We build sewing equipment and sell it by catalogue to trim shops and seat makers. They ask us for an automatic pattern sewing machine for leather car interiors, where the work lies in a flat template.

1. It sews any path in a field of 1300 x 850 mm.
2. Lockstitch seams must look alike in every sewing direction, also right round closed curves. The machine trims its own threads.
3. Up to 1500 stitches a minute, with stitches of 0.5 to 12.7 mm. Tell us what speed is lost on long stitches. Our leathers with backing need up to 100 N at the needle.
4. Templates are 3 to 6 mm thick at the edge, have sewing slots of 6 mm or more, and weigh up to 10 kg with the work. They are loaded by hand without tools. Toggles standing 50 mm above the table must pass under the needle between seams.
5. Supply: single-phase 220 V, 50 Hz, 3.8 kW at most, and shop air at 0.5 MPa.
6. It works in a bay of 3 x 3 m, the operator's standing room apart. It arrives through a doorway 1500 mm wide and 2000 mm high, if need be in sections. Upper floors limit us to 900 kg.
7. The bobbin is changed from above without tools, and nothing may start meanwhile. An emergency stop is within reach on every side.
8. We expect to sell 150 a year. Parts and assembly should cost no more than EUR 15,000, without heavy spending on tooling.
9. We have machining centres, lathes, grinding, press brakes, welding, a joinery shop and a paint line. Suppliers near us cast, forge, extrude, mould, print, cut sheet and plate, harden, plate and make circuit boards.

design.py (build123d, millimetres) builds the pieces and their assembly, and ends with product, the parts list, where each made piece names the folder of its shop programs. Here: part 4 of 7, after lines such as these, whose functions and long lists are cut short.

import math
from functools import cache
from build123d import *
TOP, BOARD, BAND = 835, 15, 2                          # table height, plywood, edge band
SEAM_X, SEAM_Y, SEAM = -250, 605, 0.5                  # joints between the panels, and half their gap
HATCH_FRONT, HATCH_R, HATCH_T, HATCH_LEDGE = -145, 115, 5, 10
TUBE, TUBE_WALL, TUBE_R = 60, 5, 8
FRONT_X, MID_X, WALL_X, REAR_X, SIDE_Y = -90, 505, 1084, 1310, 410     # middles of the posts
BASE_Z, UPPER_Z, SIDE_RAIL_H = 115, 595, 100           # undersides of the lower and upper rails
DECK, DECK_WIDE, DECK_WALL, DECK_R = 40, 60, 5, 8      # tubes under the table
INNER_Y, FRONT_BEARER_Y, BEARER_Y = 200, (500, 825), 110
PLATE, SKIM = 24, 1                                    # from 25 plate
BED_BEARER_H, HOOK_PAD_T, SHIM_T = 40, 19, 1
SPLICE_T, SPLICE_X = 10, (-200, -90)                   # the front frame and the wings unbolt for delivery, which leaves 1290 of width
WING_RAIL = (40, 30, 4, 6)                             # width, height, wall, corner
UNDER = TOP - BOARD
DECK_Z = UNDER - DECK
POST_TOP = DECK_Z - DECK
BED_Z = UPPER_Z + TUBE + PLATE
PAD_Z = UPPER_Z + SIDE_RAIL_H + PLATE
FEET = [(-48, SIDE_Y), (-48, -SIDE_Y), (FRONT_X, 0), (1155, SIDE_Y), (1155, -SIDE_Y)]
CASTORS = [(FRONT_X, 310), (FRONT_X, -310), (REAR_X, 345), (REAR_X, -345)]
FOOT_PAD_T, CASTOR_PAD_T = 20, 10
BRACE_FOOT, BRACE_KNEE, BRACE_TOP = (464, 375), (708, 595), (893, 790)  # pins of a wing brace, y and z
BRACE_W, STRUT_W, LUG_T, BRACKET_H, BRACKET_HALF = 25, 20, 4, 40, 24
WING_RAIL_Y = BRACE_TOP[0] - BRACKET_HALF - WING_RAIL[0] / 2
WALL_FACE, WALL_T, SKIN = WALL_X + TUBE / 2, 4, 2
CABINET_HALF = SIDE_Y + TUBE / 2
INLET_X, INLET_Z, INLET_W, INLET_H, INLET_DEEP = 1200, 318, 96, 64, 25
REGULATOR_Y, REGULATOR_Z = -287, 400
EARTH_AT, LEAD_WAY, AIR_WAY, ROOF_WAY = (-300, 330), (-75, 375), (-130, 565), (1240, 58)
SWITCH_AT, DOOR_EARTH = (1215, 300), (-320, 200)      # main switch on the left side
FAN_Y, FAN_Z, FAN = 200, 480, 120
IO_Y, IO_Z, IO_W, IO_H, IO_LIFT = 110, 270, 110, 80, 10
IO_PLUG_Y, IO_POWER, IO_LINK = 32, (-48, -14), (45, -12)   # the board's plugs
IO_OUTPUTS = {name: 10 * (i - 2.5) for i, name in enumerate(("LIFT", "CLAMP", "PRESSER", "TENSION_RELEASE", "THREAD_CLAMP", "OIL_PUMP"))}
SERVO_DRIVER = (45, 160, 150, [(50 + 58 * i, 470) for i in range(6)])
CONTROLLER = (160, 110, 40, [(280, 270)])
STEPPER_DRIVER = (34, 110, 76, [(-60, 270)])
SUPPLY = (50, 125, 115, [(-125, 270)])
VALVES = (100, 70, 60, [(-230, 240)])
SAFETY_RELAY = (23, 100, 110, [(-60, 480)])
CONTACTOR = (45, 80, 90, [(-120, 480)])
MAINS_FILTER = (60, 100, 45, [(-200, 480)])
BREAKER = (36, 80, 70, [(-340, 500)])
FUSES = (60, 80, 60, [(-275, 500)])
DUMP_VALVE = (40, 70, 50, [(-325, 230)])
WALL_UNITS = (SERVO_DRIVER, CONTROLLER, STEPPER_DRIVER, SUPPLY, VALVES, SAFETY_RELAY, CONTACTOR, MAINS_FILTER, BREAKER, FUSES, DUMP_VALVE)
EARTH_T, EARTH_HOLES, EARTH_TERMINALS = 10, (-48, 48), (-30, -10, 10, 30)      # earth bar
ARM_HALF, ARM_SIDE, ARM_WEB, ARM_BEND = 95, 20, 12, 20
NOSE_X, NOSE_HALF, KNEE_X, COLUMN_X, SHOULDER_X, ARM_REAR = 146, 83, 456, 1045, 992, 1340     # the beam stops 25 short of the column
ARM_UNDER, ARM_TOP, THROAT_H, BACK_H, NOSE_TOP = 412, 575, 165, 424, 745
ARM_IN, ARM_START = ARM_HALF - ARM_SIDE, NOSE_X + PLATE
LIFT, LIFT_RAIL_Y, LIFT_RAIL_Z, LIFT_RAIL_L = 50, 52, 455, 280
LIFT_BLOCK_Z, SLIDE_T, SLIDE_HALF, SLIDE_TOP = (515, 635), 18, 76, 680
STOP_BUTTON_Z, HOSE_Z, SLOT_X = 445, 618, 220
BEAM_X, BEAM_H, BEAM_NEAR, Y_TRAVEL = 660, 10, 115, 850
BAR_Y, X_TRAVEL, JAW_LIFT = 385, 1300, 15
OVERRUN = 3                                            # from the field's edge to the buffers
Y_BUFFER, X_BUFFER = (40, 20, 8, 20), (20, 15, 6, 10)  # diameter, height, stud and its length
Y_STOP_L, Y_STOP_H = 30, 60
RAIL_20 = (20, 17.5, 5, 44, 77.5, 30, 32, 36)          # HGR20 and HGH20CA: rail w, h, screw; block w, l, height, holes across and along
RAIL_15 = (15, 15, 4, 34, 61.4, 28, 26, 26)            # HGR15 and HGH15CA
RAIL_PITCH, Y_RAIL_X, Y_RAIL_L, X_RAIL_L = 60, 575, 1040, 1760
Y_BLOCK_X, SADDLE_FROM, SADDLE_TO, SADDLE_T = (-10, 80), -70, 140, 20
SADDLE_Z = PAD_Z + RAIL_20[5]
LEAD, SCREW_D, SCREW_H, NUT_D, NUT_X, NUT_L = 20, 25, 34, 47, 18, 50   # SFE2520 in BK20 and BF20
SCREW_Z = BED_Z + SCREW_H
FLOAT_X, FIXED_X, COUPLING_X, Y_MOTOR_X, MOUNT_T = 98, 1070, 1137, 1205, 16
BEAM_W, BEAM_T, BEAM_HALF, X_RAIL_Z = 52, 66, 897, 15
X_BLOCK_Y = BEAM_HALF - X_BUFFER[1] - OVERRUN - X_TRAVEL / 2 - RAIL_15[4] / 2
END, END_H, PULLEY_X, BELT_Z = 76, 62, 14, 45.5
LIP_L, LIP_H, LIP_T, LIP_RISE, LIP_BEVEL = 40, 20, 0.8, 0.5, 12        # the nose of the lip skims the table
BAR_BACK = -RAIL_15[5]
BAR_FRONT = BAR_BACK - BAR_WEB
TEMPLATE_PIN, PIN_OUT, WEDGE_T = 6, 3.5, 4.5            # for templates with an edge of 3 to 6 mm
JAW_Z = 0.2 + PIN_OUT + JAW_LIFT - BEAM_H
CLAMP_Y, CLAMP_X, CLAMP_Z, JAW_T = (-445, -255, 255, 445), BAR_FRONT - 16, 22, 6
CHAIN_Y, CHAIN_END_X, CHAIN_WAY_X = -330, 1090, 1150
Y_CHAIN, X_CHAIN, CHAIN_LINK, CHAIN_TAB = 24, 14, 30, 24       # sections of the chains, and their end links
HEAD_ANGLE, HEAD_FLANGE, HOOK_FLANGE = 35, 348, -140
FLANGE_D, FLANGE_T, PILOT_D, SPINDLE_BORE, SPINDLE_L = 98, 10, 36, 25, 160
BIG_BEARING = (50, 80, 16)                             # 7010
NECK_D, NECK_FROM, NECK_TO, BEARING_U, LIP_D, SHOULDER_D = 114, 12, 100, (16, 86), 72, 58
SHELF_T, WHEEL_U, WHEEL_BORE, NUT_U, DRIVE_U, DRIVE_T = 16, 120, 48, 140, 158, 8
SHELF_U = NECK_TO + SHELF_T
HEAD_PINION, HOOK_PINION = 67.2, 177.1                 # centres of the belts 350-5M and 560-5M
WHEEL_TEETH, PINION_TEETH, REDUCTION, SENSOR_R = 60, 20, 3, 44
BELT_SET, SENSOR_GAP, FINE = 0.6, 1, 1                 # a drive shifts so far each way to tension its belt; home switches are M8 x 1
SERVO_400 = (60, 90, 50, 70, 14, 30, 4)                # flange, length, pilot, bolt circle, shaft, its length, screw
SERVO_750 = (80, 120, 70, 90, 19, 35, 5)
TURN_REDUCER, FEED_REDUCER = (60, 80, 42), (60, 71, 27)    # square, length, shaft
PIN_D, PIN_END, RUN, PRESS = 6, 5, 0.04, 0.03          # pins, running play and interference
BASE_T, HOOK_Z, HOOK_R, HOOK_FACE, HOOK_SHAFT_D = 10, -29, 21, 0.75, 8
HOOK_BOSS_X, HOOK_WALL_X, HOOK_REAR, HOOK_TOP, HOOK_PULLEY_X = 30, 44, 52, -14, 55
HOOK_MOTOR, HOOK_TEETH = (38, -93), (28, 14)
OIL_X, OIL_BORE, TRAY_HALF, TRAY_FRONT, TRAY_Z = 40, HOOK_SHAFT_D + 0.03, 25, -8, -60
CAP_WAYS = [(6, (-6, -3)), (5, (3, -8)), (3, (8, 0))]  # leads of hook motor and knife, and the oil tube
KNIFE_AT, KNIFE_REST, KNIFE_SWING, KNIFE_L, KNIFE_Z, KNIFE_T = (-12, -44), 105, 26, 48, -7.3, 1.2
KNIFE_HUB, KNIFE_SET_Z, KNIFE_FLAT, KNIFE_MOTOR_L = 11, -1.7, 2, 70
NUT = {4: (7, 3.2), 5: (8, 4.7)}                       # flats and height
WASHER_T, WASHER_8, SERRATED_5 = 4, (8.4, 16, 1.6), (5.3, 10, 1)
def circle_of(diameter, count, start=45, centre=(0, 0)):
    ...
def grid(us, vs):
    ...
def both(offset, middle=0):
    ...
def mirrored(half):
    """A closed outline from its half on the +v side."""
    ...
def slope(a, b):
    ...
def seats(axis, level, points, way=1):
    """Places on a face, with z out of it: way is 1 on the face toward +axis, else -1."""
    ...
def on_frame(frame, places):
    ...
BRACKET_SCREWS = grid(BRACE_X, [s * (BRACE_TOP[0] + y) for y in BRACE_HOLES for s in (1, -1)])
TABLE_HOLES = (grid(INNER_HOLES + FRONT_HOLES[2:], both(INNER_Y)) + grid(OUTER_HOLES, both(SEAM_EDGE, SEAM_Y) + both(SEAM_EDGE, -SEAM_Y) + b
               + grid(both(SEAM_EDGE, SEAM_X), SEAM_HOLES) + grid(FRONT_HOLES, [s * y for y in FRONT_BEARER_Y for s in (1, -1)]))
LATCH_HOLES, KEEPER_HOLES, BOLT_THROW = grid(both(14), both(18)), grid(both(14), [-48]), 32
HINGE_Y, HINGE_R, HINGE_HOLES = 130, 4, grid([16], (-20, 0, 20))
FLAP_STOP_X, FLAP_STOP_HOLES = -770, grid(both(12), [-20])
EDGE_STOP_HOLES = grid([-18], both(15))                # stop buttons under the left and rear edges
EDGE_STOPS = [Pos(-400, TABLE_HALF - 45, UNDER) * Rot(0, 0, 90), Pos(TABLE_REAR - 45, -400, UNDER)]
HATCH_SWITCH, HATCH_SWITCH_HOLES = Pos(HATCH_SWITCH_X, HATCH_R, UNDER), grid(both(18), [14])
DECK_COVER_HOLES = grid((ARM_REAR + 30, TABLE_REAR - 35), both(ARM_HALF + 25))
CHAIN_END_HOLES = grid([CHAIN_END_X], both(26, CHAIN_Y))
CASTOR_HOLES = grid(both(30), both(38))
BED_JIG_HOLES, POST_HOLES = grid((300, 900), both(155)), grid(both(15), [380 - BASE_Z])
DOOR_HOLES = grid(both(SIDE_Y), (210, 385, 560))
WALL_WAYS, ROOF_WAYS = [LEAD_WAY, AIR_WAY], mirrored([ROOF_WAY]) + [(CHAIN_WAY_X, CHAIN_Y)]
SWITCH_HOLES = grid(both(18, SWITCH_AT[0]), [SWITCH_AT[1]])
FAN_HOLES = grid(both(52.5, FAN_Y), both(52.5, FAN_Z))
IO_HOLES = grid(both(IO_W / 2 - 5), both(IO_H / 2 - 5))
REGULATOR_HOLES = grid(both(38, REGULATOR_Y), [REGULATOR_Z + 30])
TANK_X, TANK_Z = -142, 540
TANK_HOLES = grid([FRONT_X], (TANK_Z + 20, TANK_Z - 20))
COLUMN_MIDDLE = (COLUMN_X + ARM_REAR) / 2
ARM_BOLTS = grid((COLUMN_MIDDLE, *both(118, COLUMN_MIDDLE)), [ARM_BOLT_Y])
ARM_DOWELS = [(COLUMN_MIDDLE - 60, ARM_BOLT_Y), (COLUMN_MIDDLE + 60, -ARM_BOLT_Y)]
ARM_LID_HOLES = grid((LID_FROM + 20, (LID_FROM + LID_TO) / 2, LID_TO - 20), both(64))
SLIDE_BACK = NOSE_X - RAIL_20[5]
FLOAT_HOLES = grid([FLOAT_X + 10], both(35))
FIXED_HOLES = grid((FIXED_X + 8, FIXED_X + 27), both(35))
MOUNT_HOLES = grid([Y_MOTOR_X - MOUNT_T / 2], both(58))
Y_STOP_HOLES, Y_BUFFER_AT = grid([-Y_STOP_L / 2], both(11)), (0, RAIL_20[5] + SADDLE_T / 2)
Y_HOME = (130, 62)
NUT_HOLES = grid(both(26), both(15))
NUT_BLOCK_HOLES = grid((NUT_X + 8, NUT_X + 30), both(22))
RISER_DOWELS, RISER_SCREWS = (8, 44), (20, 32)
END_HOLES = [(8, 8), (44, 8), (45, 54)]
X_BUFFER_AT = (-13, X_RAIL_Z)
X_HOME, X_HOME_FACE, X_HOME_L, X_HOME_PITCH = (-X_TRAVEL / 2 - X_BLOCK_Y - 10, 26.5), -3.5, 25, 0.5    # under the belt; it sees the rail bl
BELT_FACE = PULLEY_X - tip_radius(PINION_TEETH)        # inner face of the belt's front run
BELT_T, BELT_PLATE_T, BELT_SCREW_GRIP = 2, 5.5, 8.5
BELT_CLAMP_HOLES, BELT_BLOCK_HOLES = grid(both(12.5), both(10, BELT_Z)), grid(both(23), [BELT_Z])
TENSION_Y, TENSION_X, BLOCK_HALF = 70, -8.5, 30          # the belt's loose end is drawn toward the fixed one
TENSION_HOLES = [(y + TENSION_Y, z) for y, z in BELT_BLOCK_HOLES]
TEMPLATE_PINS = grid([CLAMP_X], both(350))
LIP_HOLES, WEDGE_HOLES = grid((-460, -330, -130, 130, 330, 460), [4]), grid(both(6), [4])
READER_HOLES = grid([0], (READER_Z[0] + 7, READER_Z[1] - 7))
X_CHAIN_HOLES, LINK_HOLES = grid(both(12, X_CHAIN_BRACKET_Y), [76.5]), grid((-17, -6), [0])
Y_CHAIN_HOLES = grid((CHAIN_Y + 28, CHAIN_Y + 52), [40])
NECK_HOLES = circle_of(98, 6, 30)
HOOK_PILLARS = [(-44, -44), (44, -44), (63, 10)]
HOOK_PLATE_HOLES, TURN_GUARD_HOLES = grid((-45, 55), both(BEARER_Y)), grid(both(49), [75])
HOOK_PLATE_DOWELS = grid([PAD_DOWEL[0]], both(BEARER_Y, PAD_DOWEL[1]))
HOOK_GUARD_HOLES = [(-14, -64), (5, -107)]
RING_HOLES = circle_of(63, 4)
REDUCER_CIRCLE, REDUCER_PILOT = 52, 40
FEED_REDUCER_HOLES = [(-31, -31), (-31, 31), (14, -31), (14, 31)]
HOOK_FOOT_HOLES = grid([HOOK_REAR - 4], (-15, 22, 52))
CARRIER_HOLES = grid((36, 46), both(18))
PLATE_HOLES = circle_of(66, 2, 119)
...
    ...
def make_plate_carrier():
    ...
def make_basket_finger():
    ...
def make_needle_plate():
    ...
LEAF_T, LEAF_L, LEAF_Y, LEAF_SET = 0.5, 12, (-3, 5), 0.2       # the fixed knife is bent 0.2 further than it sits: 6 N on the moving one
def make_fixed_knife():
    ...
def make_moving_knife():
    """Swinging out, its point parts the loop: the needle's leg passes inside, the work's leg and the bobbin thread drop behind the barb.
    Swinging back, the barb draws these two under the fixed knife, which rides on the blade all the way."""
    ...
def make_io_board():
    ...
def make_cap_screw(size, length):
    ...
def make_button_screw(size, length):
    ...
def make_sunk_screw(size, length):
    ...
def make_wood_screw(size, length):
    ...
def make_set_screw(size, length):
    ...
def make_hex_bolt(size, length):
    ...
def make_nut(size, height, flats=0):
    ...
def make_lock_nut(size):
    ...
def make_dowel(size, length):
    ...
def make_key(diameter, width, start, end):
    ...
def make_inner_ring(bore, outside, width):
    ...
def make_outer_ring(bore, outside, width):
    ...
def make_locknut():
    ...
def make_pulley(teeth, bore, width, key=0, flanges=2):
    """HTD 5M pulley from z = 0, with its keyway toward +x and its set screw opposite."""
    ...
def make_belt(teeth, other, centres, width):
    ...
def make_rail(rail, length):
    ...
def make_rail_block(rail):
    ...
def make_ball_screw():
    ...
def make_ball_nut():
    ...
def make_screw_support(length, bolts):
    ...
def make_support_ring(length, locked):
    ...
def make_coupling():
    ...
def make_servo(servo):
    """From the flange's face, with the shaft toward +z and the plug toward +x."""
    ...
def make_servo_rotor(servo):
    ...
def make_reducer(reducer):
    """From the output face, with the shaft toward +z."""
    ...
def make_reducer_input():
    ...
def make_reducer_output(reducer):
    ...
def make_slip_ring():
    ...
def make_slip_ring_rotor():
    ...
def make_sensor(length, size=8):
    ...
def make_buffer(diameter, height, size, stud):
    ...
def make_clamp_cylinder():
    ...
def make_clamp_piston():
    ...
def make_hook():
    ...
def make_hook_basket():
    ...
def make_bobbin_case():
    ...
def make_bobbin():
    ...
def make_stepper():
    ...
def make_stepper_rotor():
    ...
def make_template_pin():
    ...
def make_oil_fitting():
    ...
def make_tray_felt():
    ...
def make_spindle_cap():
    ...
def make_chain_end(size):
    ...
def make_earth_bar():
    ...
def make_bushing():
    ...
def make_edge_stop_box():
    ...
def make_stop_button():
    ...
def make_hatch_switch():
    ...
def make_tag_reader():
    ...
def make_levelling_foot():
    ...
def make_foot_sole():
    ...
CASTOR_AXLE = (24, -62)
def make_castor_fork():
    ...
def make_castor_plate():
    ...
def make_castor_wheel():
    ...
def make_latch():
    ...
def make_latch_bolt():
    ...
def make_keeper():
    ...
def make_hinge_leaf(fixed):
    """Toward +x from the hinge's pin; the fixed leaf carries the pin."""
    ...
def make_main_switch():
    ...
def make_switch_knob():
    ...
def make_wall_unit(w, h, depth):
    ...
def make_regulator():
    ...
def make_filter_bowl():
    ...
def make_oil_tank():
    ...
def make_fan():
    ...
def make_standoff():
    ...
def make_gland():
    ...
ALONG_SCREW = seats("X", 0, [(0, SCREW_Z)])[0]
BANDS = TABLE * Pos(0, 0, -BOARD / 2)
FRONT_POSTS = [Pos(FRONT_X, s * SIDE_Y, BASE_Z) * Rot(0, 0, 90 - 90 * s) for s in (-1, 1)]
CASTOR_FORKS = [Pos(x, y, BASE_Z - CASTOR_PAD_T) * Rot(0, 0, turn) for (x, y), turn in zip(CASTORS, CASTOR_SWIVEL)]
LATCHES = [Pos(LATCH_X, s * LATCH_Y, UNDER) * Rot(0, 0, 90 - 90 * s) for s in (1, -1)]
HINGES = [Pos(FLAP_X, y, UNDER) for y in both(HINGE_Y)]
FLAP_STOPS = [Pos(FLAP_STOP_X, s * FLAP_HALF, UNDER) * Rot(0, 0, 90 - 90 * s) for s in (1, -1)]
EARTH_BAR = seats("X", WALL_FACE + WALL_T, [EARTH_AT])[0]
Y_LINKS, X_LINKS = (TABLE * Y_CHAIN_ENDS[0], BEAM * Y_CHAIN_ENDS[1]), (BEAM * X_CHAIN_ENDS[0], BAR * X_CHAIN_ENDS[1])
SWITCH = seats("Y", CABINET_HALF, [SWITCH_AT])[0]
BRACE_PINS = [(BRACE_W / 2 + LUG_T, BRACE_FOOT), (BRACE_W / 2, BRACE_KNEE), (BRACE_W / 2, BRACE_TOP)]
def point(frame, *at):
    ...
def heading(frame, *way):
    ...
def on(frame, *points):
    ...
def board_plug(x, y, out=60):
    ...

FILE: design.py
def board_output(name, out=60):
    return board_plug(IO_OUTPUTS[name], -IO_PLUG_Y, out)


def earth(which):
    """In a terminal of the earth bar, and a point above it."""
    return on(EARTH_BAR, (EARTH_TERMINALS[which], 0, EARTH_T / 2), (EARTH_TERMINALS[which], 30, EARTH_T / 2))


def through_the_cap(which):
    return [(*CAP_WAYS[which][1], z) for z in (HOOK_FLANGE - RING_MOUTH, HOOK_BASE_Z + 20)]


def up_the_arm(start, side, lane, y):
    """From a plug through the cabinet's roof, the column and the arm to the slot in the arm's top."""
    x, high = ROOF_WAY[0] + lane, TOP + 497 + lane
    return ["frame", start[0], (1298, *start[0][1:]), (1298, start[0][1], 565 + lane / 2), (x, side * ROOF_WAY[1], 565 + lane / 2), (x, side * ROOF_WAY[1], TOP - 30),
            (x + 20, y * 0.7, TOP + 60), (x + 20, y * 0.7, TOP + 380 + lane), (SHOULDER_X, y * 0.7, high), (KNEE_X - 80, y * 0.7, high), (SLOT_X + lane, y, high)]


def to_the_chain(dy):
    """Through the cabinet's roof, behind the saddle's end of travel, and up through the table."""
    y, hole = CHAIN_Y + dy, CHAIN_END_X - 25
    return [(1255, y, 562), (CHAIN_WAY_X, y, 562), (CHAIN_WAY_X, y, UNDER - 28), (hole, y, UNDER - 28), (hole, y, TOP + 15), point(Y_LINKS[0], 0, 0.6 * dy, Y_CHAIN / 2)]


def under_the_bed(start, dy, dz, sag):
    """From a plug through the cabinet's wall and forward between the posts, hanging by sag before the hook unit."""
    y, z = LEAD_WAY[0] + dy, LEAD_WAY[1] + dz
    return ["frame", start[0], (start[1][0] + dy / 2, *start[0][1:]), (start[1][0] + dy / 2, y, z), (1010, y, z), (930, y, 560 + dz), (MID_X, y, 560 + dz), (370, y, 470 + dz), (250, y, 560 - sag)]


UP, DOWN, REAR, FRONT, LEFT, RIGHT = [0, 0, 1], [0, 0, -1], [1, 0, 0], [-1, 0, 0], [0, 1, 0], [0, -1, 0]
BACK, FORE, HEAD_SIDE = heading(HEAD, 1, 0, 0), heading(HEAD, -1, 0, 0), heading(HEAD, 0, 1, 0)
THREAD_SIDE, CONE_WAY = heading(HEAD, 0, -1, 0), heading(CONE, 0, 0, 1)
RING_MOUTH = DRIVE_U + DRIVE_T - 25                     # where the leads leave a slip ring's rotor
S235, DC01, AL6061, FREE_STEEL = "mild steel S235", "steel DC01", "aluminium 6061-T6", "free-cutting steel 11SMnPb30"
PAINT, BLACK_PAINT, LAMINATE, BLACK, MOTOR = "#e4e4e2 paint", "black paint", "#ececee paint", "black plastic", "#1c1d22 paint"
ALU, STEEL, BLACKENED = "aluminium", "steel", "blackened steel"
Y_RANGE = (BEAM_NEAR - OVERRUN - BEAM_X, BEAM_NEAR + Y_TRAVEL + OVERRUN - BEAM_X)
X_RANGE = both(X_TRAVEL / 2 + OVERRUN, -BAR_Y)


if __name__ == "__main__":
    assembly = Compound(children=[
        # frame
        Pos(FRONT_X, 0, BASE_Z + TUBE / 2) * make_base_front_rail(),  # Base front rail-1
        *[at * make_front_post() for at in FRONT_POSTS],  # Front post
        *[Pos(0, y, BASE_Z + TUBE / 2) * make_base_side_rail() for y in both(SIDE_Y)],  # Base side rail
        Pos(0, 0, BASE_Z + TUBE / 2) * make_base_centre_rail(),  # Base centre rail-1
        *[Pos(REAR_X, y, BASE_Z) * make_rear_post() for y in both(SIDE_Y)],  # Rear post
        Pos(REAR_X, 0, BASE_Z + TUBE / 2) * make_cross_rail(),  # Cross rail-1
        *[Pos(x, y, BASE_Z + TUBE / 2) * make_half_rail() for x, y in grid((MID_X, WALL_X), both(SIDE_Y / 2))],  # Half rail
        *[Pos(x, y, CABINET_Z) * make_post() for x, y in grid((MID_X, WALL_X), (-SIDE_Y, 0, SIDE_Y))],  # Post
        Pos(FRONT_X, 0, CABINET_Z) * make_tank_post(),  # Tank post-1
        *[Pos(0, y, UPPER_Z + SIDE_RAIL_H / 2) * make_top_side_rail() for y in both(SIDE_Y)],  # Top side rail
        *[Pos(x, 0, UPPER_Z + TUBE / 2) * make_cross_rail() for x in (FRONT_X, MID_X, WALL_X, REAR_X)],  # Cross rail
        *[Pos(0, y, UPPER_Z + TUBE - BED_BEARER_H / 2) * make_bed_bearer() for y in both(BEARER_Y)],  # Bed bearer
        *[Pos(0, y, UPPER_Z + SHIM_T) * make_hook_pad() for y in both(BEARER_Y)],  # Hook pad
        *[Pos(x, y, BASE_Z) * make_foot_pad() for x, y in FEET],  # Foot pad
        *[Pos(x, y, BASE_Z) * make_castor_pad() for x, y in CASTORS],  # Castor pad
        Pos(0, 0, BED_Z) * make_bed(),  # Bed-1
        *[Pos(0, y, PAD_Z) * make_rail_pad() for y in both(SIDE_Y)],  # Rail pad
        *[at * Pos(x, *BRACE_FOOT) * make_brace_lug() for at in BRACES for x in both((BRACE_W + LUG_T) / 2)],  # Brace lug
        Pos(WALL_FACE, 0, 0) * make_cabinet_wall(),  # Cabinet wall-1
        Pos(0, 0, CABINET_Z) * make_cabinet_floor(),  # Cabinet floor-1
        Pos(0, 0, UPPER_Z) * make_cabinet_roof(),  # Cabinet roof-1
        Pos(0, -CABINET_HALF - SKIN, 0) * make_cabinet_right(),  # Cabinet right-1
        INLET * make_inlet_tray(),  # Inlet tray-1
        Pos(0, CABINET_HALF, 0) * make_cabinet_left(),  # Cabinet left-1
        *[Pos(x, s * SIDE_Y, POST_TOP + DECK / 2) * Rot(0, 0, 90 - 90 * s) * make_outrigger() for x, s in grid((FRONT_X, REAR_X), (1, -1))],  # Outrigger
        *[Pos(0, y, DECK_Z + DECK / 2) * make_inner_bearer() for y in both(INNER_Y)],  # Inner bearer
        *[Pos(0, y, DECK_Z + DECK / 2) * make_outer_bearer() for y in both(SEAM_Y)],  # Outer bearer
        Pos(SEAM_X, 0, DECK_Z + DECK / 2) * make_seam_bearer(),  # Seam bearer-1
        *[Pos(0, y, DECK_Z + DECK / 2) * make_front_bearer() for at in FRONT_BEARER_Y for y in both(at)],  # Front bearer
        *[Pos(0, y, DECK_Z + DECK / 2) * make_short_bearer() for y in both(INNER_Y)],  # Short bearer
        *[Pos(0, y, DECK_Z + DECK / 2) * make_splice_plate() for at in (INNER_Y + (DECK + SPLICE_T) / 2, SEAM_Y - (DECK_WIDE + SPLICE_T) / 2) for y in both(at)],  # Splice plate
        *[at * make_cap_screw(8, 50) for s in (1, -1) for at in seats("Y", s * (INNER_Y - DECK / 2), grid(SPLICE_X, [DECK_Z + DECK / 2]), -s)],  # Inner splice screw
        *[at * make_cap_screw(8, 70) for s in (1, -1) for at in seats("Y", s * (SEAM_Y + DECK_WIDE / 2), grid(SPLICE_X, [DECK_Z + DECK / 2]), s)],  # Outer splice screw
        *[at * seat * make_button_screw(6, 10) for at in FRONT_POSTS for seat in seats("Y", -TUBE / 2, POST_HOLES, -1)],  # Post screw
        *[Pos(x, y, BASE_Z - CASTOR_PAD_T) * make_castor_plate() for x, y in CASTORS],  # Castor plate
        *[at * make_castor_fork() for at in CASTOR_FORKS],  # Castor fork
        *[at * Pos(CASTOR_AXLE[0], 0, CASTOR_AXLE[1]) * Rot(90, 0, 0) * make_castor_wheel() for at in CASTOR_FORKS],  # Castor wheel
        *[Pos(x, y, 0) * at * make_hex_bolt(8, 12) for x, y in CASTORS for at in seats("Z", BASE_Z - CASTOR_PAD_T - 4, CASTOR_HOLES, -1)],  # Castor bolt
        *[Pos(x, y, BASE_Z - FOOT_PAD_T - 14.8) * make_nut(16, 14.8) for x, y in FEET],  # Foot nut
        *[Pos(x, y, 0) * make_levelling_foot() for x, y in FEET],  # Levelling foot
        *[Pos(x, y, 0) * make_foot_sole() for x, y in FEET],  # Foot sole
        # Y feed
        *[Pos(Y_RAIL_X, y, PAD_Z) * make_rail(RAIL_20, Y_RAIL_L) for y in both(SIDE_Y)],  # Y rail
        *[at * make_cap_screw(5, 20) for at in seats("Z", PAD_Z + 9, grid(rail_holes(Y_RAIL_L, Y_RAIL_X), both(SIDE_Y)))],  # Y rail screw
        *[Pos(BEAM_X + Y_BLOCK_X[0], y, PAD_Z) * make_rail_block(RAIL_20) for y in both(SIDE_Y)],  # Y block
        *[Pos(BEAM_X + Y_BLOCK_X[1], y, PAD_Z) * make_rail_block(RAIL_20) for y in both(SIDE_Y)],  # Y block
        *[at * make_y_stop() for at in Y_STOPS],  # Y stop
        *[at * seats("X", 0, [Y_BUFFER_AT])[0] * make_buffer(*Y_BUFFER) for at in Y_STOPS],  # Y buffer
        *[at * seat * make_cap_screw(8, 70) for at in Y_STOPS for seat in seats("Z", Y_STOP_H, Y_STOP_HOLES)],  # Y stop screw
        Pos(Y_MOTOR_X, 0, SCREW_Z) * make_motor_mount(),  # Motor mount-1
        Y_MOTOR * make_servo(SERVO_750),  # Y motor-1
        Y_MOTOR * make_servo_rotor(SERVO_750),  # Y rotor-1
        *[at * make_cap_screw(5, 16) for at in on_frame(Y_MOTOR, seats("Z", -8, servo_holes(SERVO_750), -1))],  # Y motor screw
        ALONG_SCREW * Pos(0, 0, COUPLING_X) * make_coupling(),  # Coupling-1
        *[at * make_cap_screw(8, 35) for at in seats("Z", BED_Z + 16, MOUNT_HOLES)],  # Mount screw
        ALONG_SCREW * make_ball_screw(),  # Ball screw-1
        Pos(BEAM_X, 0, SCREW_Z) * make_ball_nut(),  # Ball nut-1
        Pos(BEAM_X, 0, SCREW_Z) * make_nut_block(),  # Nut block-1
        *[at * make_cap_screw(6, 25) for at in seats("X", BEAM_X + NUT_X + NUT_L + 12, [(y, SCREW_Z + z) for y, z in NUT_HOLES])],  # Nut screw
        Pos(FLOAT_X, 0, SCREW_Z) * make_screw_support(20, (10,)),  # Floating support-1
        ALONG_SCREW * Pos(0, 0, FLOAT_X) * make_support_ring(20, False),  # Floating bearing ring-1
        Pos(FIXED_X, 0, SCREW_Z) * make_screw_support(35, (8, 27)),  # Fixed support-1
        ALONG_SCREW * Pos(0, 0, FIXED_X) * make_support_ring(35, True),  # Fixed bearing ring-1

        *[at * make_cap_screw(8, 70) for at in seats("Z", SCREW_Z + 16, FLOAT_HOLES + FIXED_HOLES)],  # Support screw
        Pos(*Y_HOME, SADDLE_Z - SENSOR_GAP) * make_sensor(80),  # Y home switch-1
        Pos(*Y_HOME, BED_Z) * make_nut(8, 4),  # Switch nut-1
        Pos(BEAM_X, 0, SADDLE_Z) * make_saddle(),  # Saddle-1
        *[at * make_cap_screw(5, 25) for at in on_frame(Pos(BEAM_X, 0, SADDLE_Z), seats("Z", SADDLE_T, Y_BLOCK_HOLES))],  # Saddle screw
        *[at * make_cap_screw(6, 30) for at in on_frame(Pos(BEAM_X, 0, SADDLE_Z), seats("Z", SADDLE_T, NUT_BLOCK_HOLES))],  # Nut block screw
        *[at * make_dowel(6, 20) for at in on_frame(Pos(BEAM_X, 0, SADDLE_Z), seats("Z", SADDLE_T - 10, grid(RISER_DOWELS, both(SIDE_Y))))],  # Riser dowel
        # hook base turn
        LOWER * make_spindle_housing(),  # Spindle housing-1
        LOWER * Pos(0, 0, BEARING_U[0]) * make_outer_ring(*BIG_BEARING),  # Spindle bearing outer ring-1
        LOWER * Pos(0, 0, BEARING_U[0]) * make_inner_ring(*BIG_BEARING),  # Spindle bearing inner ring-1
        LOWER * Pos(0, 0, BEARING_U[0] + BIG_BEARING[2]) * make_spindle_sleeve(),  # Spindle sleeve-1
        LOWER * Pos(0, 0, BEARING_U[1]) * make_outer_ring(*BIG_BEARING),  # Spindle bearing outer ring-2
        LOWER * Pos(0, 0, BEARING_U[1]) * make_inner_ring(*BIG_BEARING),  # Spindle bearing inner ring-2
        LOWER_SPINDLE * make_spindle(),  # Spindle-1
        LOWER * make_hook_plate(),  # Hook plate-1
        *[at * make_cap_screw(6, 20) for at in on_frame(LOWER, seats("Z", NECK_TO + 9, NECK_HOLES))],  # Housing screw
        LOWER * Pos(0, 0, BEARING_U[1] + BIG_BEARING[2]) * make_wheel_spacer(),  # Wheel spacer-1
        LOWER_SPINDLE * make_key(WHEEL_BORE, *SPINDLE_KEY),  # Spindle key-1
        LOWER_SPINDLE * Pos(0, 0, WHEEL_U) * make_pulley(WHEEL_TEETH, WHEEL_BORE, NUT_U - WHEEL_U, 8, 0),  # Spindle wheel-1
        LOWER_SPINDLE * Pos(0, 0, NUT_U) * make_locknut(),  # Spindle nut with thread lock-1
        LOWER_SPINDLE * Pos(0, 3 - SENSOR_R, NUT_U) * make_cap_screw(4, 12),  # Home flag screw-1
        LOWER_REDUCER * make_reducer(TURN_REDUCER),  # Hook turn reducer-1
        LOWER_REDUCER * Pos(0, 0, -TURN_REDUCER[1]) * make_reducer_input(),  # Hook turn reducer input-1
        LOWER_REDUCER * make_reducer_output(TURN_REDUCER),  # Hook turn reducer output-1
        *[at * make_cap_screw(5, 20) for at in on_frame(LOWER_REDUCER, seats("Z", 10, circle_of(REDUCER_CIRCLE, 4)))],  # Hook reducer screw
        LOWER_REDUCER * Pos(0, 0, 19.5) * make_pulley(PINION_TEETH, 14, 21, 5),  # Hook turn pinion-1
        LOWER_REDUCER * Pos(0, 0, 19.5) * seats("X", -14 / 2 - 5, [(0, 21 / 2)], -1)[0] * make_set_screw(4, 5),  # Hook turn pinion set screw-1
        LOWER_REDUCER * Pos(0, 0, -TURN_REDUCER[1]) * make_servo(SERVO_400),  # Hook turn motor-1
        LOWER_REDUCER * Pos(0, 0, -TURN_REDUCER[1]) * make_servo_rotor(SERVO_400),  # Hook turn rotor-1
        *[at * make_cap_screw(4, 16) for at in on_frame(LOWER_REDUCER * Pos(0, 0, -TURN_REDUCER[1]), seats("Z", -8, servo_holes(SERVO_400), -1))],  # Hook turn motor screw
        LOWER * Pos(0, 0, WHEEL_U + 10) * Rot(0, 0, 90) * make_belt(WHEEL_TEETH, PINION_TEETH, HOOK_PINION, 15),  # Hook turn belt-1
        LOWER * Pos(0, 0, SHELF_U) * make_turn_guard(),  # Turn guard-1
        *[at * make_button_screw(4, 10) for at in on_frame(LOWER, seats("Z", SHELF_U + 3, TURN_GUARD_HOLES))],  # Turn guard screw
        *[LOWER * Pos(-x, y, SHELF_U) * make_pillar() for x, y in HOOK_PILLARS],  # Pillar
        LOWER * make_ring_plate(),  # Ring plate-1
        *[at * make_cap_screw(6, 60) for at in on_frame(LOWER, seats("Z", DRIVE_U + DRIVE_T, [(-x, y) for x, y in HOOK_PILLARS]))],  # Pillar screw
        *[at * make_spacer(9, 22, SHIM_T) for at in seats("Z", UPPER_Z, HOOK_PLATE_HOLES)],  # Hook shim
        *[at * make_spacer(*WASHER_8) for at in seats("Z", UPPER_Z - SHELF_T, HOOK_PLATE_HOLES, -1)],  # Hook plate washer
        *[at * make_cap_screw(8, 35) for at in seats("Z", UPPER_Z - SHELF_T - WASHER_8[2], HOOK_PLATE_HOLES, -1)],  # Hook plate screw
        *[at * make_dowel(6, 30) for at in seats("Z", UPPER_Z - SHELF_T, HOOK_PLATE_DOWELS)],  # Hook plate dowel
        LOWER * Pos(0, 0, DRIVE_U + DRIVE_T) * make_slip_ring(),  # Slip ring-1
        LOWER * Pos(0, 0, DRIVE_U + DRIVE_T) * make_slip_ring_rotor(),  # Slip ring rotor-1
        *[at * make_cap_screw(4, 12) for at in on_frame(LOWER, seats("Z", DRIVE_U + DRIVE_T + 5, RING_HOLES))],  # Slip ring screw
        LOWER_SPINDLE * seats("X", (RUN - SPINDLE_BORE) / 2 - 8, [(0, SPINDLE_SET_U)], -1)[0] * make_set_screw(4, 8),  # Spindle set screw-1
        LOWER * Pos(0, -SENSOR_R, NUT_U + 4 + SENSOR_GAP) * Rot(180, 0, 0) * make_sensor(30),  # Turn home switch-1
        LOWER * Pos(0, -SENSOR_R, DRIVE_U + DRIVE_T) * make_nut(8, 4),  # Switch nut-2
        # hook base
        HEAD * make_hook_housing(),  # Hook housing-1
        HOOK_SHAFT * Pos(0, 0, HOOK_BEARING_X[1]) * make_outer_ring(*HOOK_BEARING),  # Hook bearing outer ring-1
        HOOK_SHAFT * Pos(0, 0, HOOK_BEARING_X[1]) * make_inner_ring(*HOOK_BEARING),  # Hook bearing inner ring-1
        HOOK_SHAFT * Pos(0, 0, OIL_X) * make_hook_sleeve(),  # Hook sleeve-1
        HOOK_SHAFT * Pos(0, 0, HOOK_BEARING_X[0]) * make_outer_ring(*HOOK_BEARING),  # Hook bearing outer ring-2
        HOOK_SHAFT * Pos(0, 0, HOOK_BEARING_X[0]) * make_inner_ring(*HOOK_BEARING),  # Hook bearing inner ring-2
        HOOK_SHAFT * make_hook_shaft(),  # Hook shaft-1
        HEAD * Pos(0, 0, HOOK_FLANGE) * make_hook_base(),  # Hook base-1
        *[at * make_cap_screw(4, 12) for at in on_frame(HEAD, seats("Z", HOOK_FLANGE + 5, HOOK_FOOT_HOLES, -1))],  # Hook housing screw
        *[at * make_cap_screw(6, 20) for at in on_frame(HEAD, seats("Z", HOOK_BASE_Z, HOOK_FLANGE_HOLES))],  # Flange screw
        HOOK_SERVO * make_servo(SERVO_400),  # Hook motor-1
        HOOK_SERVO * make_servo_rotor(SERVO_400),  # Hook rotor-1
        *[at * make_cap_screw(4, 16) for at in on_frame(HOOK_SERVO, seats("Z", -8, servo_holes(SERVO_400), -1))],  # Hook motor screw
        *[HEAD * at * Rot(0, 0, 90) * make_nut(4, NUT[4][1], NUT[4][0]) for at in seats("X", HOOK_REAR - NUT[4][1] - 0.3, servo_holes(SERVO_400, HOOK_MOTOR))],  # Hook motor nut
        HEAD * Pos(0, 0, HOOK_BASE_Z) * make_spindle_cap(),  # Spindle cap-1
        HEAD * seats("Y", -24, [(OIL_X, HOOK_Z)], -1)[0] * make_oil_fitting(),  # Oil fitting-1
        HEAD * make_oil_tray(),  # Oil tray-1
        HEAD * Pos(0, 0, TRAY_Z + 2) * make_tray_felt(),  # Tray felt-1
        *[at * make_button_screw(3, 8) for at in on_frame(HEAD, seats("X", HOOK_BOSS_X - 2, TRAY_HOLES, -1))],  # Tray screw
        HOOK_SHAFT * Pos(0, 0, HOOK_BEARING_X[1] + HOOK_BEARING[2]) * make_hook_spacer(),  # Hook spacer-1
        HOOK_SHAFT * Pos(0, 0, HOOK_PULLEY_X) * Rot(0, 0, -90) * make_pulley(HOOK_TEETH[1], HOOK_SHAFT_D, 14, 0),  # Hook pulley-1
        HOOK_SHAFT * Pos(0, 0, HOOK_PULLEY_X) * Rot(0, 0, -90) * seats("X", -HOOK_SHAFT_D / 2 - 4, [(0, 14 / 2)], -1)[0] * make_set_screw(4, 4),  # Hook pulley set screw-1
        HOOK_SERVO * Pos(0, 0, HOOK_PULLEY_X - HOOK_WALL_X) * make_pulley(HOOK_TEETH[0], 14, 14, 5, 1),  # Hook motor pulley-1
        HOOK_SERVO * Pos(0, 0, HOOK_PULLEY_X - HOOK_WALL_X) * seats("X", -14 / 2 - 5, [(0, 14 / 2)], -1)[0] * make_set_screw(4, 5),  # Hook motor pulley set screw-1
        HOOK_SHAFT * Pos(0, 0, HOOK_PULLEY_X + 7) * Rot(0, 0, slope((0, HOOK_Z), HOOK_MOTOR)) * make_belt(*HOOK_TEETH[::-1], math.dist((0, HOOK_Z), HOOK_MOTOR), 9),  # Hook belt-1
        HEAD * Pos(HOOK_REAR, 0, 0) * make_hook_guard(),  # Hook guard-1
        *[at * make_button_screw(3, 8) for at in on_frame(HEAD, seats("X", HOOK_REAR + 3, HOOK_GUARD_HOLES))],  # Guard screw
        HOOK_SHAFT * make_hook(),  # Hook-1
        HOOK_SHAFT * make_hook_basket(),  # Hook basket-1
        HOOK_SHAFT * make_bobbin_case(),  # Bobbin case-1
        HOOK_SHAFT * make_bobbin(),  # Bobbin-1
        HOOK_SHAFT * seats("X", -9, [(0, HOOK_HUB_X + 5)], -1)[0] * make_set_screw(4, 5),  # Hook set screw-1
        HEAD * make_plate_carrier(),  # Plate carrier-1
        KNIFE * make_stepper(),  # Knife motor-1
        KNIFE * Rot(0, 0, KNIFE_REST) * make_stepper_rotor(),  # Knife rotor-1
        *[at * make_sunk_screw(3, 10) for at in on_frame(HEAD, seats("Z", CARRIER_Z, KNIFE_MOTOR_HOLES))],  # Knife motor screw
        HEAD * Pos(*KNIFE_AT, KNIFE_Z) * Rot(0, 0, KNIFE_REST) * make_moving_knife(),  # Moving knife-1
        HEAD * Pos(*KNIFE_AT, KNIFE_Z) * Rot(0, 0, KNIFE_REST) * seats("X", -KNIFE_FLAT - 3, [(0, KNIFE_SET_Z)], -1)[0] * make_set_screw(3, 3),  # Knife set screw-1
        HEAD * Pos(0, 0, HOOK_TOP) * make_basket_finger(),  # Basket finger-1
        *[at * make_button_screw(3, 6) for at in on_frame(HEAD, seats("Z", HOOK_TOP - SKIN, FINGER_HOLES, -1))],  # Finger screw
        *[at * make_sunk_screw(4, 12) for at in on_frame(HEAD, seats("Z", CARRIER_Z, CARRIER_HOLES))],  # Carrier screw
        HEAD * make_needle_plate(),  # Needle plate-1
        HEAD * Pos(0, 0, -HATCH_T) * make_fixed_knife(),  # Fixed knife-1
        *[at * make_button_screw(3, 5) for at in on_frame(HEAD, seats("Z", -HATCH_T - LEAF_T, FIXED_KNIFE_HOLES, -1))],  # Fixed knife screw
        *[at * make_sunk_screw(3, 12) for at in on_frame(HEAD, seats("Z", 0, PLATE_HOLES))],  # Needle plate screw
        # arm
        TABLE * Pos(0, ARM_IN, 0) * make_arm_left(),  # Arm left-1
        TABLE * make_under_web(),  # Under web-1
        TABLE * Pos(KNEE_RIB_X, 0, KNEE_RIB_Z) * make_knee_rib(),  # Knee rib-1
        TABLE * Pos(COLUMN_X + ARM_WEB, 0, COLUMN_RIB_Z) * Rot(0, 90, 0) * make_column_rib(),  # Column rib-1
        TABLE * make_back_web(),  # Back web-1
        TABLE * Pos(NOSE_X, 0, 0) * make_nose(),  # Nose-1
        TABLE * Pos(0, -ARM_HALF, 0) * make_arm_right(),  # Arm right-1
        *[Pos(COLUMN_MIDDLE, 0, BED_Z + PLATE / 2) * Rot(0, 0, turn) * Pos(-COLUMN_MIDDLE, 0, 0) * make_foot_bar() for turn in (0, 180)],  # Foot bar
        *[Pos(x, y, BED_Z - 16) * make_dowel(10, 40) for x, y in ARM_DOWELS],  # Arm dowel
        *[at * make_cap_screw(16, 45) for at in seats("Z", BED_Z + PLATE, mirrored(ARM_BOLTS))],  # Arm bolt
        TABLE * Pos(0, 0, ARM_TOP) * make_arm_lid(),  # Arm lid-1
        *[at * make_button_screw(5, 12) for at in on_frame(TABLE, seats("Z", ARM_TOP + 3, ARM_LID_HOLES))],  # Arm lid screw
        # cabinet
        *[at * make_bushing() for at in seats("X", WALL_FACE + WALL_T, WALL_WAYS)],  # Cable bushing
        *[at * make_bushing() for at in seats("Z", UPPER_Z - SKIN, ROOF_WAYS, -1)],  # Cable bushing
        SWITCH * make_main_switch(),  # Main switch-1
        *[at * make_button_screw(4, 10) for at in seats("Y", CABINET_HALF + SKIN, SWITCH_HOLES)],  # Main switch screw
        SWITCH * Pos(0, 0, SKIN + 1) * make_switch_knob(),  # Switch knob-1
        *[at * make_wall_unit(*SERVO_DRIVER[:3]) for at in seats("X", WALL_FACE + WALL_T, SERVO_DRIVER[3])],  # Servo driver
        *[at * make_wall_unit(*CONTROLLER[:3]) for at in seats("X", WALL_FACE + WALL_T, CONTROLLER[3])],  # Motion controller
        *[at * make_wall_unit(*STEPPER_DRIVER[:3]) for at in seats("X", WALL_FACE + WALL_T, STEPPER_DRIVER[3])],  # Stepper driver
        *[at * make_wall_unit(*SUPPLY[:3]) for at in seats("X", WALL_FACE + WALL_T, SUPPLY[3])],  # Power supply
        *[at * make_wall_unit(*VALVES[:3]) for at in seats("X", WALL_FACE + WALL_T, VALVES[3])],  # Valve island
        *[at * make_wall_unit(*SAFETY_RELAY[:3]) for at in seats("X", WALL_FACE + WALL_T, SAFETY_RELAY[3])],  # Safety relay
        *[at * make_wall_unit(*CONTACTOR[:3]) for at in seats("X", WALL_FACE + WALL_T, CONTACTOR[3])],  # Contactor
        *[at * make_wall_unit(*MAINS_FILTER[:3]) for at in seats("X", WALL_FACE + WALL_T, MAINS_FILTER[3])],  # Mains filter
        *[at * make_wall_unit(*BREAKER[:3]) for at in seats("X", WALL_FACE + WALL_T, BREAKER[3])],  # Circuit breaker
        *[at * make_wall_unit(*FUSES[:3]) for at in seats("X", WALL_FACE + WALL_T, FUSES[3])],  # Fuse block
        *[at * make_wall_unit(*DUMP_VALVE[:3]) for at in seats("X", WALL_FACE + WALL_T, DUMP_VALVE[3])],  # Dump valve
        *[at * make_button_screw(4, 6) for at in seats("X", WALL_FACE + WALL_T + 2, [h for unit in WALL_UNITS for h in unit_holes(unit)])],  # Unit screw
        EARTH_BAR * make_earth_bar(),  # Earth bar-1
        *[EARTH_BAR * Pos(x, 0, EARTH_T) * make_spacer(*SERRATED_5) for x in EARTH_HOLES],  # Earth washer
        *[EARTH_BAR * Pos(x, 0, EARTH_T + SERRATED_5[2]) * make_cap_screw(5, 16) for x in EARTH_HOLES],  # Earth screw
        *[at * make_standoff() for at in on_frame(IO_BOARD, seats("Z", -IO_LIFT, IO_HOLES))],  # Board standoff
        IO_BOARD * make_io_board(),  # IO board-1
        *[at * make_button_screw(3, 6) for at in on_frame(IO_BOARD, seats("Z", 1.6, IO_HOLES))],  # Board screw
        INLET * Pos(-16, 0, SKIN - INLET_DEEP) * make_gland(),  # Mains gland-1
        INLET * Pos(-16, 0, -INLET_DEEP - 6) * make_nut(20, 6, 26),  # Gland nut-1
        Pos(ARM_REAR, 0, 0) * make_cabinet_door(),  # Cabinet door-1
        seats("X", ARM_REAR, [(FAN_Y, FAN_Z)], -1)[0] * make_fan(),  # Fan-1
        seats("X", ARM_REAR + SKIN, [DOOR_EARTH])[0] * make_button_screw(5, 12),  # Door earth screw-1
        seats("X", ARM_REAR, [DOOR_EARTH], -1)[0] * make_spacer(*SERRATED_5),  # Earth washer-3
        seats("X", ARM_REAR - SERRATED_5[2], [DOOR_EARTH], -1)[0] * make_lock_nut(5),  # Door earth nut-1
        *[at * make_button_screw(4, 12) for at in seats("X", ARM_REAR + SKIN, FAN_HOLES)],  # Fan screw
        *[at * make_button_screw(5, 8) for at in seats("X", ARM_REAR + SKIN, DOOR_HOLES)],  # Door screw
        Pos(WALL_FACE, REGULATOR_Y, REGULATOR_Z) * make_regulator(),  # Air regulator-1
        Pos(WALL_FACE - 28, REGULATOR_Y, REGULATOR_Z) * make_filter_bowl(),  # Filter bowl-1
        *[at * make_button_screw(4, 6) for at in seats("X", WALL_FACE - 2, REGULATOR_HOLES, -1)],  # Regulator screw
        Pos(TANK_X, -TUBE / 2, TANK_Z) * make_oil_tank(),  # Oil tank-1
        *[at * make_button_screw(5, 10) for at in seats("Y", -TUBE / 2 - 3, TANK_HOLES, -1)],  # Tank screw
        # table
        TABLE * make_centre_panel(),  # Centre panel-1
        TABLE * make_left_wing(),  # Left wing-1
        TABLE * make_right_wing(),  # Right wing-1
        TABLE * make_front_panel(),  # Front panel-1
        TABLE * make_flap(),  # Flap-1
        *[BANDS * Rot(turn, 0, 0) * make_edge_band(FRONT_BAND) for turn in (0, 180)],  # Front band
        *[BANDS * Rot(turn, 0, 0) * make_edge_band(WING_BAND) for turn in (0, 180)],  # Wing band
        *[BANDS * Rot(turn, 0, 0) * make_edge_band(REAR_BAND) for turn in (0, 180)],  # Rear band
        BANDS * make_edge_band(FLAP_BAND),  # Flap band-1
        *[Pos(0, y, UNDER - WING_RAIL[1] / 2) * make_wing_rail() for y in both(WING_RAIL_Y)],  # Wing rail
        *[at * Pos(0, BRACE_TOP[0], UNDER) * make_brace_bracket() for at in BRACES],  # Brace bracket
        *[at * make_sunk_screw(5, 20) for at in on_frame(TABLE, seats("Z", 0, TABLE_HOLES))],  # Table screw
        *[at * make_sunk_screw(5, 25) for at in on_frame(TABLE, seats("Z", 0, BRACKET_SCREWS))],  # Bracket screw
        *[at * make_lock_nut(5) for at in seats("Z", UNDER - (BRACE_W - STRUT_W) / 2, BRACKET_SCREWS, -1)],  # Bracket nut
        *[at * Pos(0, *BRACE_KNEE) * Rot(slope(BRACE_KNEE, BRACE_TOP), 0, 0) * make_upper_brace() for at in BRACES],  # Upper brace
        *[at * Pos(0, *BRACE_FOOT) * Rot(slope(BRACE_FOOT, BRACE_KNEE), 0, 0) * make_lower_brace() for at in BRACES],  # Lower brace
        *[at * seats("X", -BRACE_W / 2 - LUG_T, [BRACE_FOOT], -1)[0] * make_hex_bolt(8, 45) for at in BRACES],  # Brace foot bolt
        *[at * seats("X", -half, [point], -1)[0] * make_hex_bolt(8, 40) for at in BRACES for half, point in BRACE_PINS[1:]],  # Brace bolt
        *[at * seats("X", half, [point])[0] * make_lock_nut(8) for at in BRACES for half, point in BRACE_PINS],  # Brace nut
        *[at * make_hinge_leaf(True) for at in HINGES],  # Hinge
        *[at * Rot(0, 0, 180) * make_hinge_leaf(False) for at in HINGES],  # Hinge leaf
        *[at * make_latch() for at in LATCHES],  # Flap latch
        LATCHES[0] * make_latch_bolt(),  # Flap bolt-1
        LATCHES[1] * make_latch_bolt(),  # Flap bolt-2
        LATCHES[0] * make_keeper(),  # Flap keeper-1
        LATCHES[1] * make_keeper(),  # Flap keeper-2
        *[at * seat * make_wood_screw(4, 12) for at in LATCHES for seat in seats("Z", -2, LATCH_HOLES, -1)],  # Latch screw
        *[at * seat * make_wood_screw(4, 12) for at in HINGES for seat in seats("Z", -2, HINGE_HOLES, -1)],  # Latch screw
        *[at * seat * make_wood_screw(4, 12) for at in LATCHES for seat in seats("Z", -2, KEEPER_HOLES, -1)],  # Latch screw
        *[at * Rot(0, 0, 180) * seat * make_wood_screw(4, 12) for at in HINGES for seat in seats("Z", -2, HINGE_HOLES, -1)],  # Latch screw
        *[at * make_flap_stop() for at in FLAP_STOPS],  # Flap stop
        *[at * seat * make_wood_screw(4, 12) for at in FLAP_STOPS for seat in seats("Z", -3, FLAP_STOP_HOLES, -1)],  # Stop screw
        *[at * make_edge_stop_box() for at in EDGE_STOPS],  # Edge stop box
        *[at * seats("X", 0, [(0, -25)])[0] * make_stop_button() for at in EDGE_STOPS],  # Edge stop button
        *[at * seat * make_wood_screw(4, 12) for at in EDGE_STOPS for seat in seats("Z", -2, EDGE_STOP_HOLES, -1)],  # Stop screw
        HATCH_SWITCH * make_hatch_switch(),  # Hatch switch-1
        *[HATCH_SWITCH * seat * make_wood_screw(4, 12) for seat in seats("Z", -2, HATCH_SWITCH_HOLES, -1)],  # Stop screw
        TABLE * make_deck_cover(),  # Deck cover-1
        TABLE * make_chain_anchor(),  # Chain anchor-1
        *[at * make_wood_screw(4, 16) for at in on_frame(TABLE, seats("Z", 3, DECK_COVER_HOLES + CHAIN_END_HOLES))],  # Deck screw
        TABLE * make_hatch(),  # Hatch-1
        # X feed
        *[Pos(BEAM_X, y, SADDLE_Z + SADDLE_T) * make_riser() for y in both(SIDE_Y)],  # Riser
        *[BEAM * Pos(0, y, 0) * make_riser_cap() for y in both(SIDE_Y)],  # Riser cap
        BEAM * make_beam(),  # Beam-1
        *[at * make_cap_screw(6, 100) for at in on_frame(BEAM, seats("Z", 7, grid(RISER_SCREWS, both(SIDE_Y))))],  # Beam screw
        BEAM * seats("X", 0, [(0, X_RAIL_Z)], -1)[0] * make_rail(RAIL_15, X_RAIL_L),  # X rail-1
        *[at * make_cap_screw(4, 16) for at in on_frame(BEAM, seats("X", -9, grid(rail_holes(X_RAIL_L), [X_RAIL_Z]), -1))],  # X rail screw
        BAR * seats("X", 0, [(-X_BLOCK_Y, X_RAIL_Z)], -1)[0] * make_rail_block(RAIL_15),  # X block-1
        BAR * seats("X", 0, [(X_BLOCK_Y, X_RAIL_Z)], -1)[0] * make_rail_block(RAIL_15),  # X block-2
        *[BEAM * seats("Y", s * BEAM_HALF, [X_BUFFER_AT], -s)[0] * make_buffer(*X_BUFFER) for s in (-1, 1)],  # X buffer
        BEAM * seats("X", X_HOME_FACE, [X_HOME], -1)[0] * make_sensor(X_HOME_L, 5),  # X home switch-1
        BEAM * Pos(PULLEY_X, -BEAM_HALF - END / 2, 0) * make_drive_housing(),  # Drive housing-1
        X_REDUCER * make_reducer(FEED_REDUCER),  # X reducer-1
        X_REDUCER * Pos(0, 0, -FEED_REDUCER[1]) * make_reducer_input(),  # X reducer input-1
        X_REDUCER * make_reducer_output(FEED_REDUCER),  # X reducer output-1
        X_REDUCER * Pos(0, 0, END_H - BELT_Z - 10.5) * make_pulley(PINION_TEETH, 14, 21, 5),  # X pulley-1
        X_REDUCER * Pos(0, 0, END_H - BELT_Z - 10.5) * seats("X", -14 / 2 - 5, [(0, 21 / 2)], -1)[0] * make_set_screw(4, 5),  # X pulley set screw-1
        *[at * make_cap_screw(5, 16) for at in on_frame(X_REDUCER, seats("Z", -11, FEED_REDUCER_HOLES, -1))],  # X reducer screw
        X_REDUCER * Pos(0, 0, -FEED_REDUCER[1]) * make_servo(SERVO_400),  # X motor-1
        X_REDUCER * Pos(0, 0, -FEED_REDUCER[1]) * make_servo_rotor(SERVO_400),  # X rotor-1
        *[at * make_cap_screw(4, 16) for at in on_frame(X_REDUCER * Pos(0, 0, -FEED_REDUCER[1]), seats("Z", -8, servo_holes(SERVO_400), -1))],  # X motor screw
        BEAM * Pos(PULLEY_X, BEAM_HALF + END / 2, 0) * make_idler_housing(),  # Idler housing-1
        X_IDLER * Pos(0, 0, -10.5) * make_pulley(PINION_TEETH, 14.1, 21),  # X idler-1
        X_IDLER * Pos(0, 0, -14) * make_spacer(8, 14, 25.5),  # Idler bearing sleeve-1
        X_IDLER * Pos(0, 0, END_H - BELT_Z) * make_cap_screw(8, 45),  # Idler screw-1
        *[BEAM * at * make_cap_screw(6, 80) for s in (1, -1) for at in seats("Y", s * (BEAM_HALF + END - 8), END_HOLES, s)],  # End screw
        *[BAR * Pos(BELT_FACE, y, 0) * make_belt_plate() for y in (0, TENSION_Y)],  # Belt plate
        X_IDLER * Rot(0, 0, -90) * make_belt(PINION_TEETH, PINION_TEETH, 2 * BEAM_HALF + END, 15),  # X belt-1
        BAR * make_belt_block(),  # Belt block-1
        BAR * Pos(0, TENSION_Y, 0) * make_tension_block(),  # Tension block-1
        *[BAR * Pos(0, y, 0) * at * make_cap_screw(3, 16) for y in (0, TENSION_Y) for at in seats("X", BELT_FACE - BELT_T - BELT_SCREW_GRIP, BELT_CLAMP_HOLES, -1)],  # Belt clamp screw
        BAR * seats("Y", TENSION_Y + BLOCK_HALF, [(TENSION_X, BELT_Z)])[0] * make_cap_screw(5, 80),  # Belt tension screw-1
        BAR * make_clamp_bar(),  # Clamp bar-1
        *[at * make_cap_screw(4, 10) for at in on_frame(BAR, seats("X", BAR_FRONT, X_BLOCK_HOLES, -1))],  # Bar screw
        *[at * make_cap_screw(5, 16) for at in on_frame(BAR, seats("X", BAR_FRONT, BELT_BLOCK_HOLES, -1))],  # Belt block screw
        *[at * make_thick_washer() for at in on_frame(BAR, seats("X", BAR_FRONT, TENSION_HOLES, -1))],  # Thick washer
        *[at * make_cap_screw(5, 20) for at in on_frame(BAR, seats("X", BAR_FRONT - WASHER_T, TENSION_HOLES, -1))],  # Tension block screw
        BAR * make_clamp_lip(),  # Clamp lip-1
        *[at * make_button_screw(4, 6) for at in on_frame(BAR, seats("X", BAR_FRONT - LIP_T, LIP_HOLES, -1))],  # Lip screw
        BAR * Pos(BAR_FRONT - LIP_T, 0, 0) * make_template_wedge(),  # Template wedge-1
        *[at * make_sunk_screw(4, 10) for at in on_frame(BAR, seats("X", BAR_FRONT - LIP_T - WEDGE_T, WEDGE_HOLES, -1))],  # Wedge screw
        *[at * make_template_pin() for at in on_frame(BAR, seats("Z", JAW_Z, TEMPLATE_PINS))],  # Template pin
        BAR * Pos(CLAMP_X, 0, JAW_Z) * make_jaw(),  # Clamp jaw-1
        *[BAR * Pos(CLAMP_X, y, CLAMP_Z) * make_clamp_cylinder() for y in CLAMP_Y],  # Clamp cylinder
        *[BAR * Pos(CLAMP_X, y, CLAMP_Z) * make_clamp_piston() for y in CLAMP_Y],  # Clamp piston

        *[at * make_sunk_screw(5, 16) for at in on_frame(BAR, seats("Z", JAW_Z, grid([CLAMP_X], CLAMP_Y), -1))],  # Jaw screw
        *[at * make_cap_screw(4, 30) for at in on_frame(BAR, seats("X", CLAMP_X - 8.5, CLAMP_SCREW_HOLES, -1))],  # Clamp cylinder screw
        BAR * Pos(BAR_FRONT, 0, 0) * make_tag_reader(),  # Tag reader-1
        *[at * make_cap_screw(4, 16) for at in on_frame(BAR, seats("X", BAR_FRONT - 11, READER_HOLES, -1))],  # Reader screw
        BAR * make_x_chain_bracket(),  # X chain bracket-1
        *[at * make_button_screw(4, 8) for at in on_frame(BAR, seats("X", BAR_BACK + SKIN, X_CHAIN_HOLES))],  # X chain screw
        BEAM * make_y_chain_bracket(),  # Y chain bracket-1
        *[at * make_button_screw(5, 8) for at in on_frame(BEAM, seats("X", BEAM_W + SKIN, Y_CHAIN_HOLES))],  # Y chain screw with thread lock
        *[at * make_chain_end(Y_CHAIN) for at in Y_LINKS],  # Y chain end
        *[at * make_chain_end(X_CHAIN) for at in X_LINKS],  # X chain end
        *[at * seat * make_button_screw(3, 5) for at in Y_LINKS + X_LINKS for seat in seats("Z", 2, LINK_HOLES)],  # Chain end screw
        # lift and head turn
        *[TABLE * at * Rot(0, 0, 90) * make_rail(RAIL_20, LIFT_RAIL_L) for at in seats("X", NOSE_X, grid(both(LIFT_RAIL_Y), [LIFT_RAIL_Z + LIFT_RAIL_L / 2]), -1)],  # Lift rail
        *[at * make_cap_screw(5, 20) for at in on_frame(TABLE, seats("X", NOSE_X - 9, LIFT_RAIL_HOLES, -1))],  # Lift rail screw
        *[TABLE * at * Rot(0, 0, 90) * make_rail_block(RAIL_20) for at in seats("X", NOSE_X, grid(both(LIFT_RAIL_Y), [LIFT_BLOCK_Z[0]]), -1)],  # Lift block
        *[TABLE * at * Rot(0, 0, 90) * make_rail_block(RAIL_20) for at in seats("X", NOSE_X, grid(both(LIFT_RAIL_Y), [LIFT_BLOCK_Z[1]]), -1)],  # Lift block
        TABLE * Pos(SLIDE_BACK, 0, 0) * make_lift_slide(),  # Lift slide-1
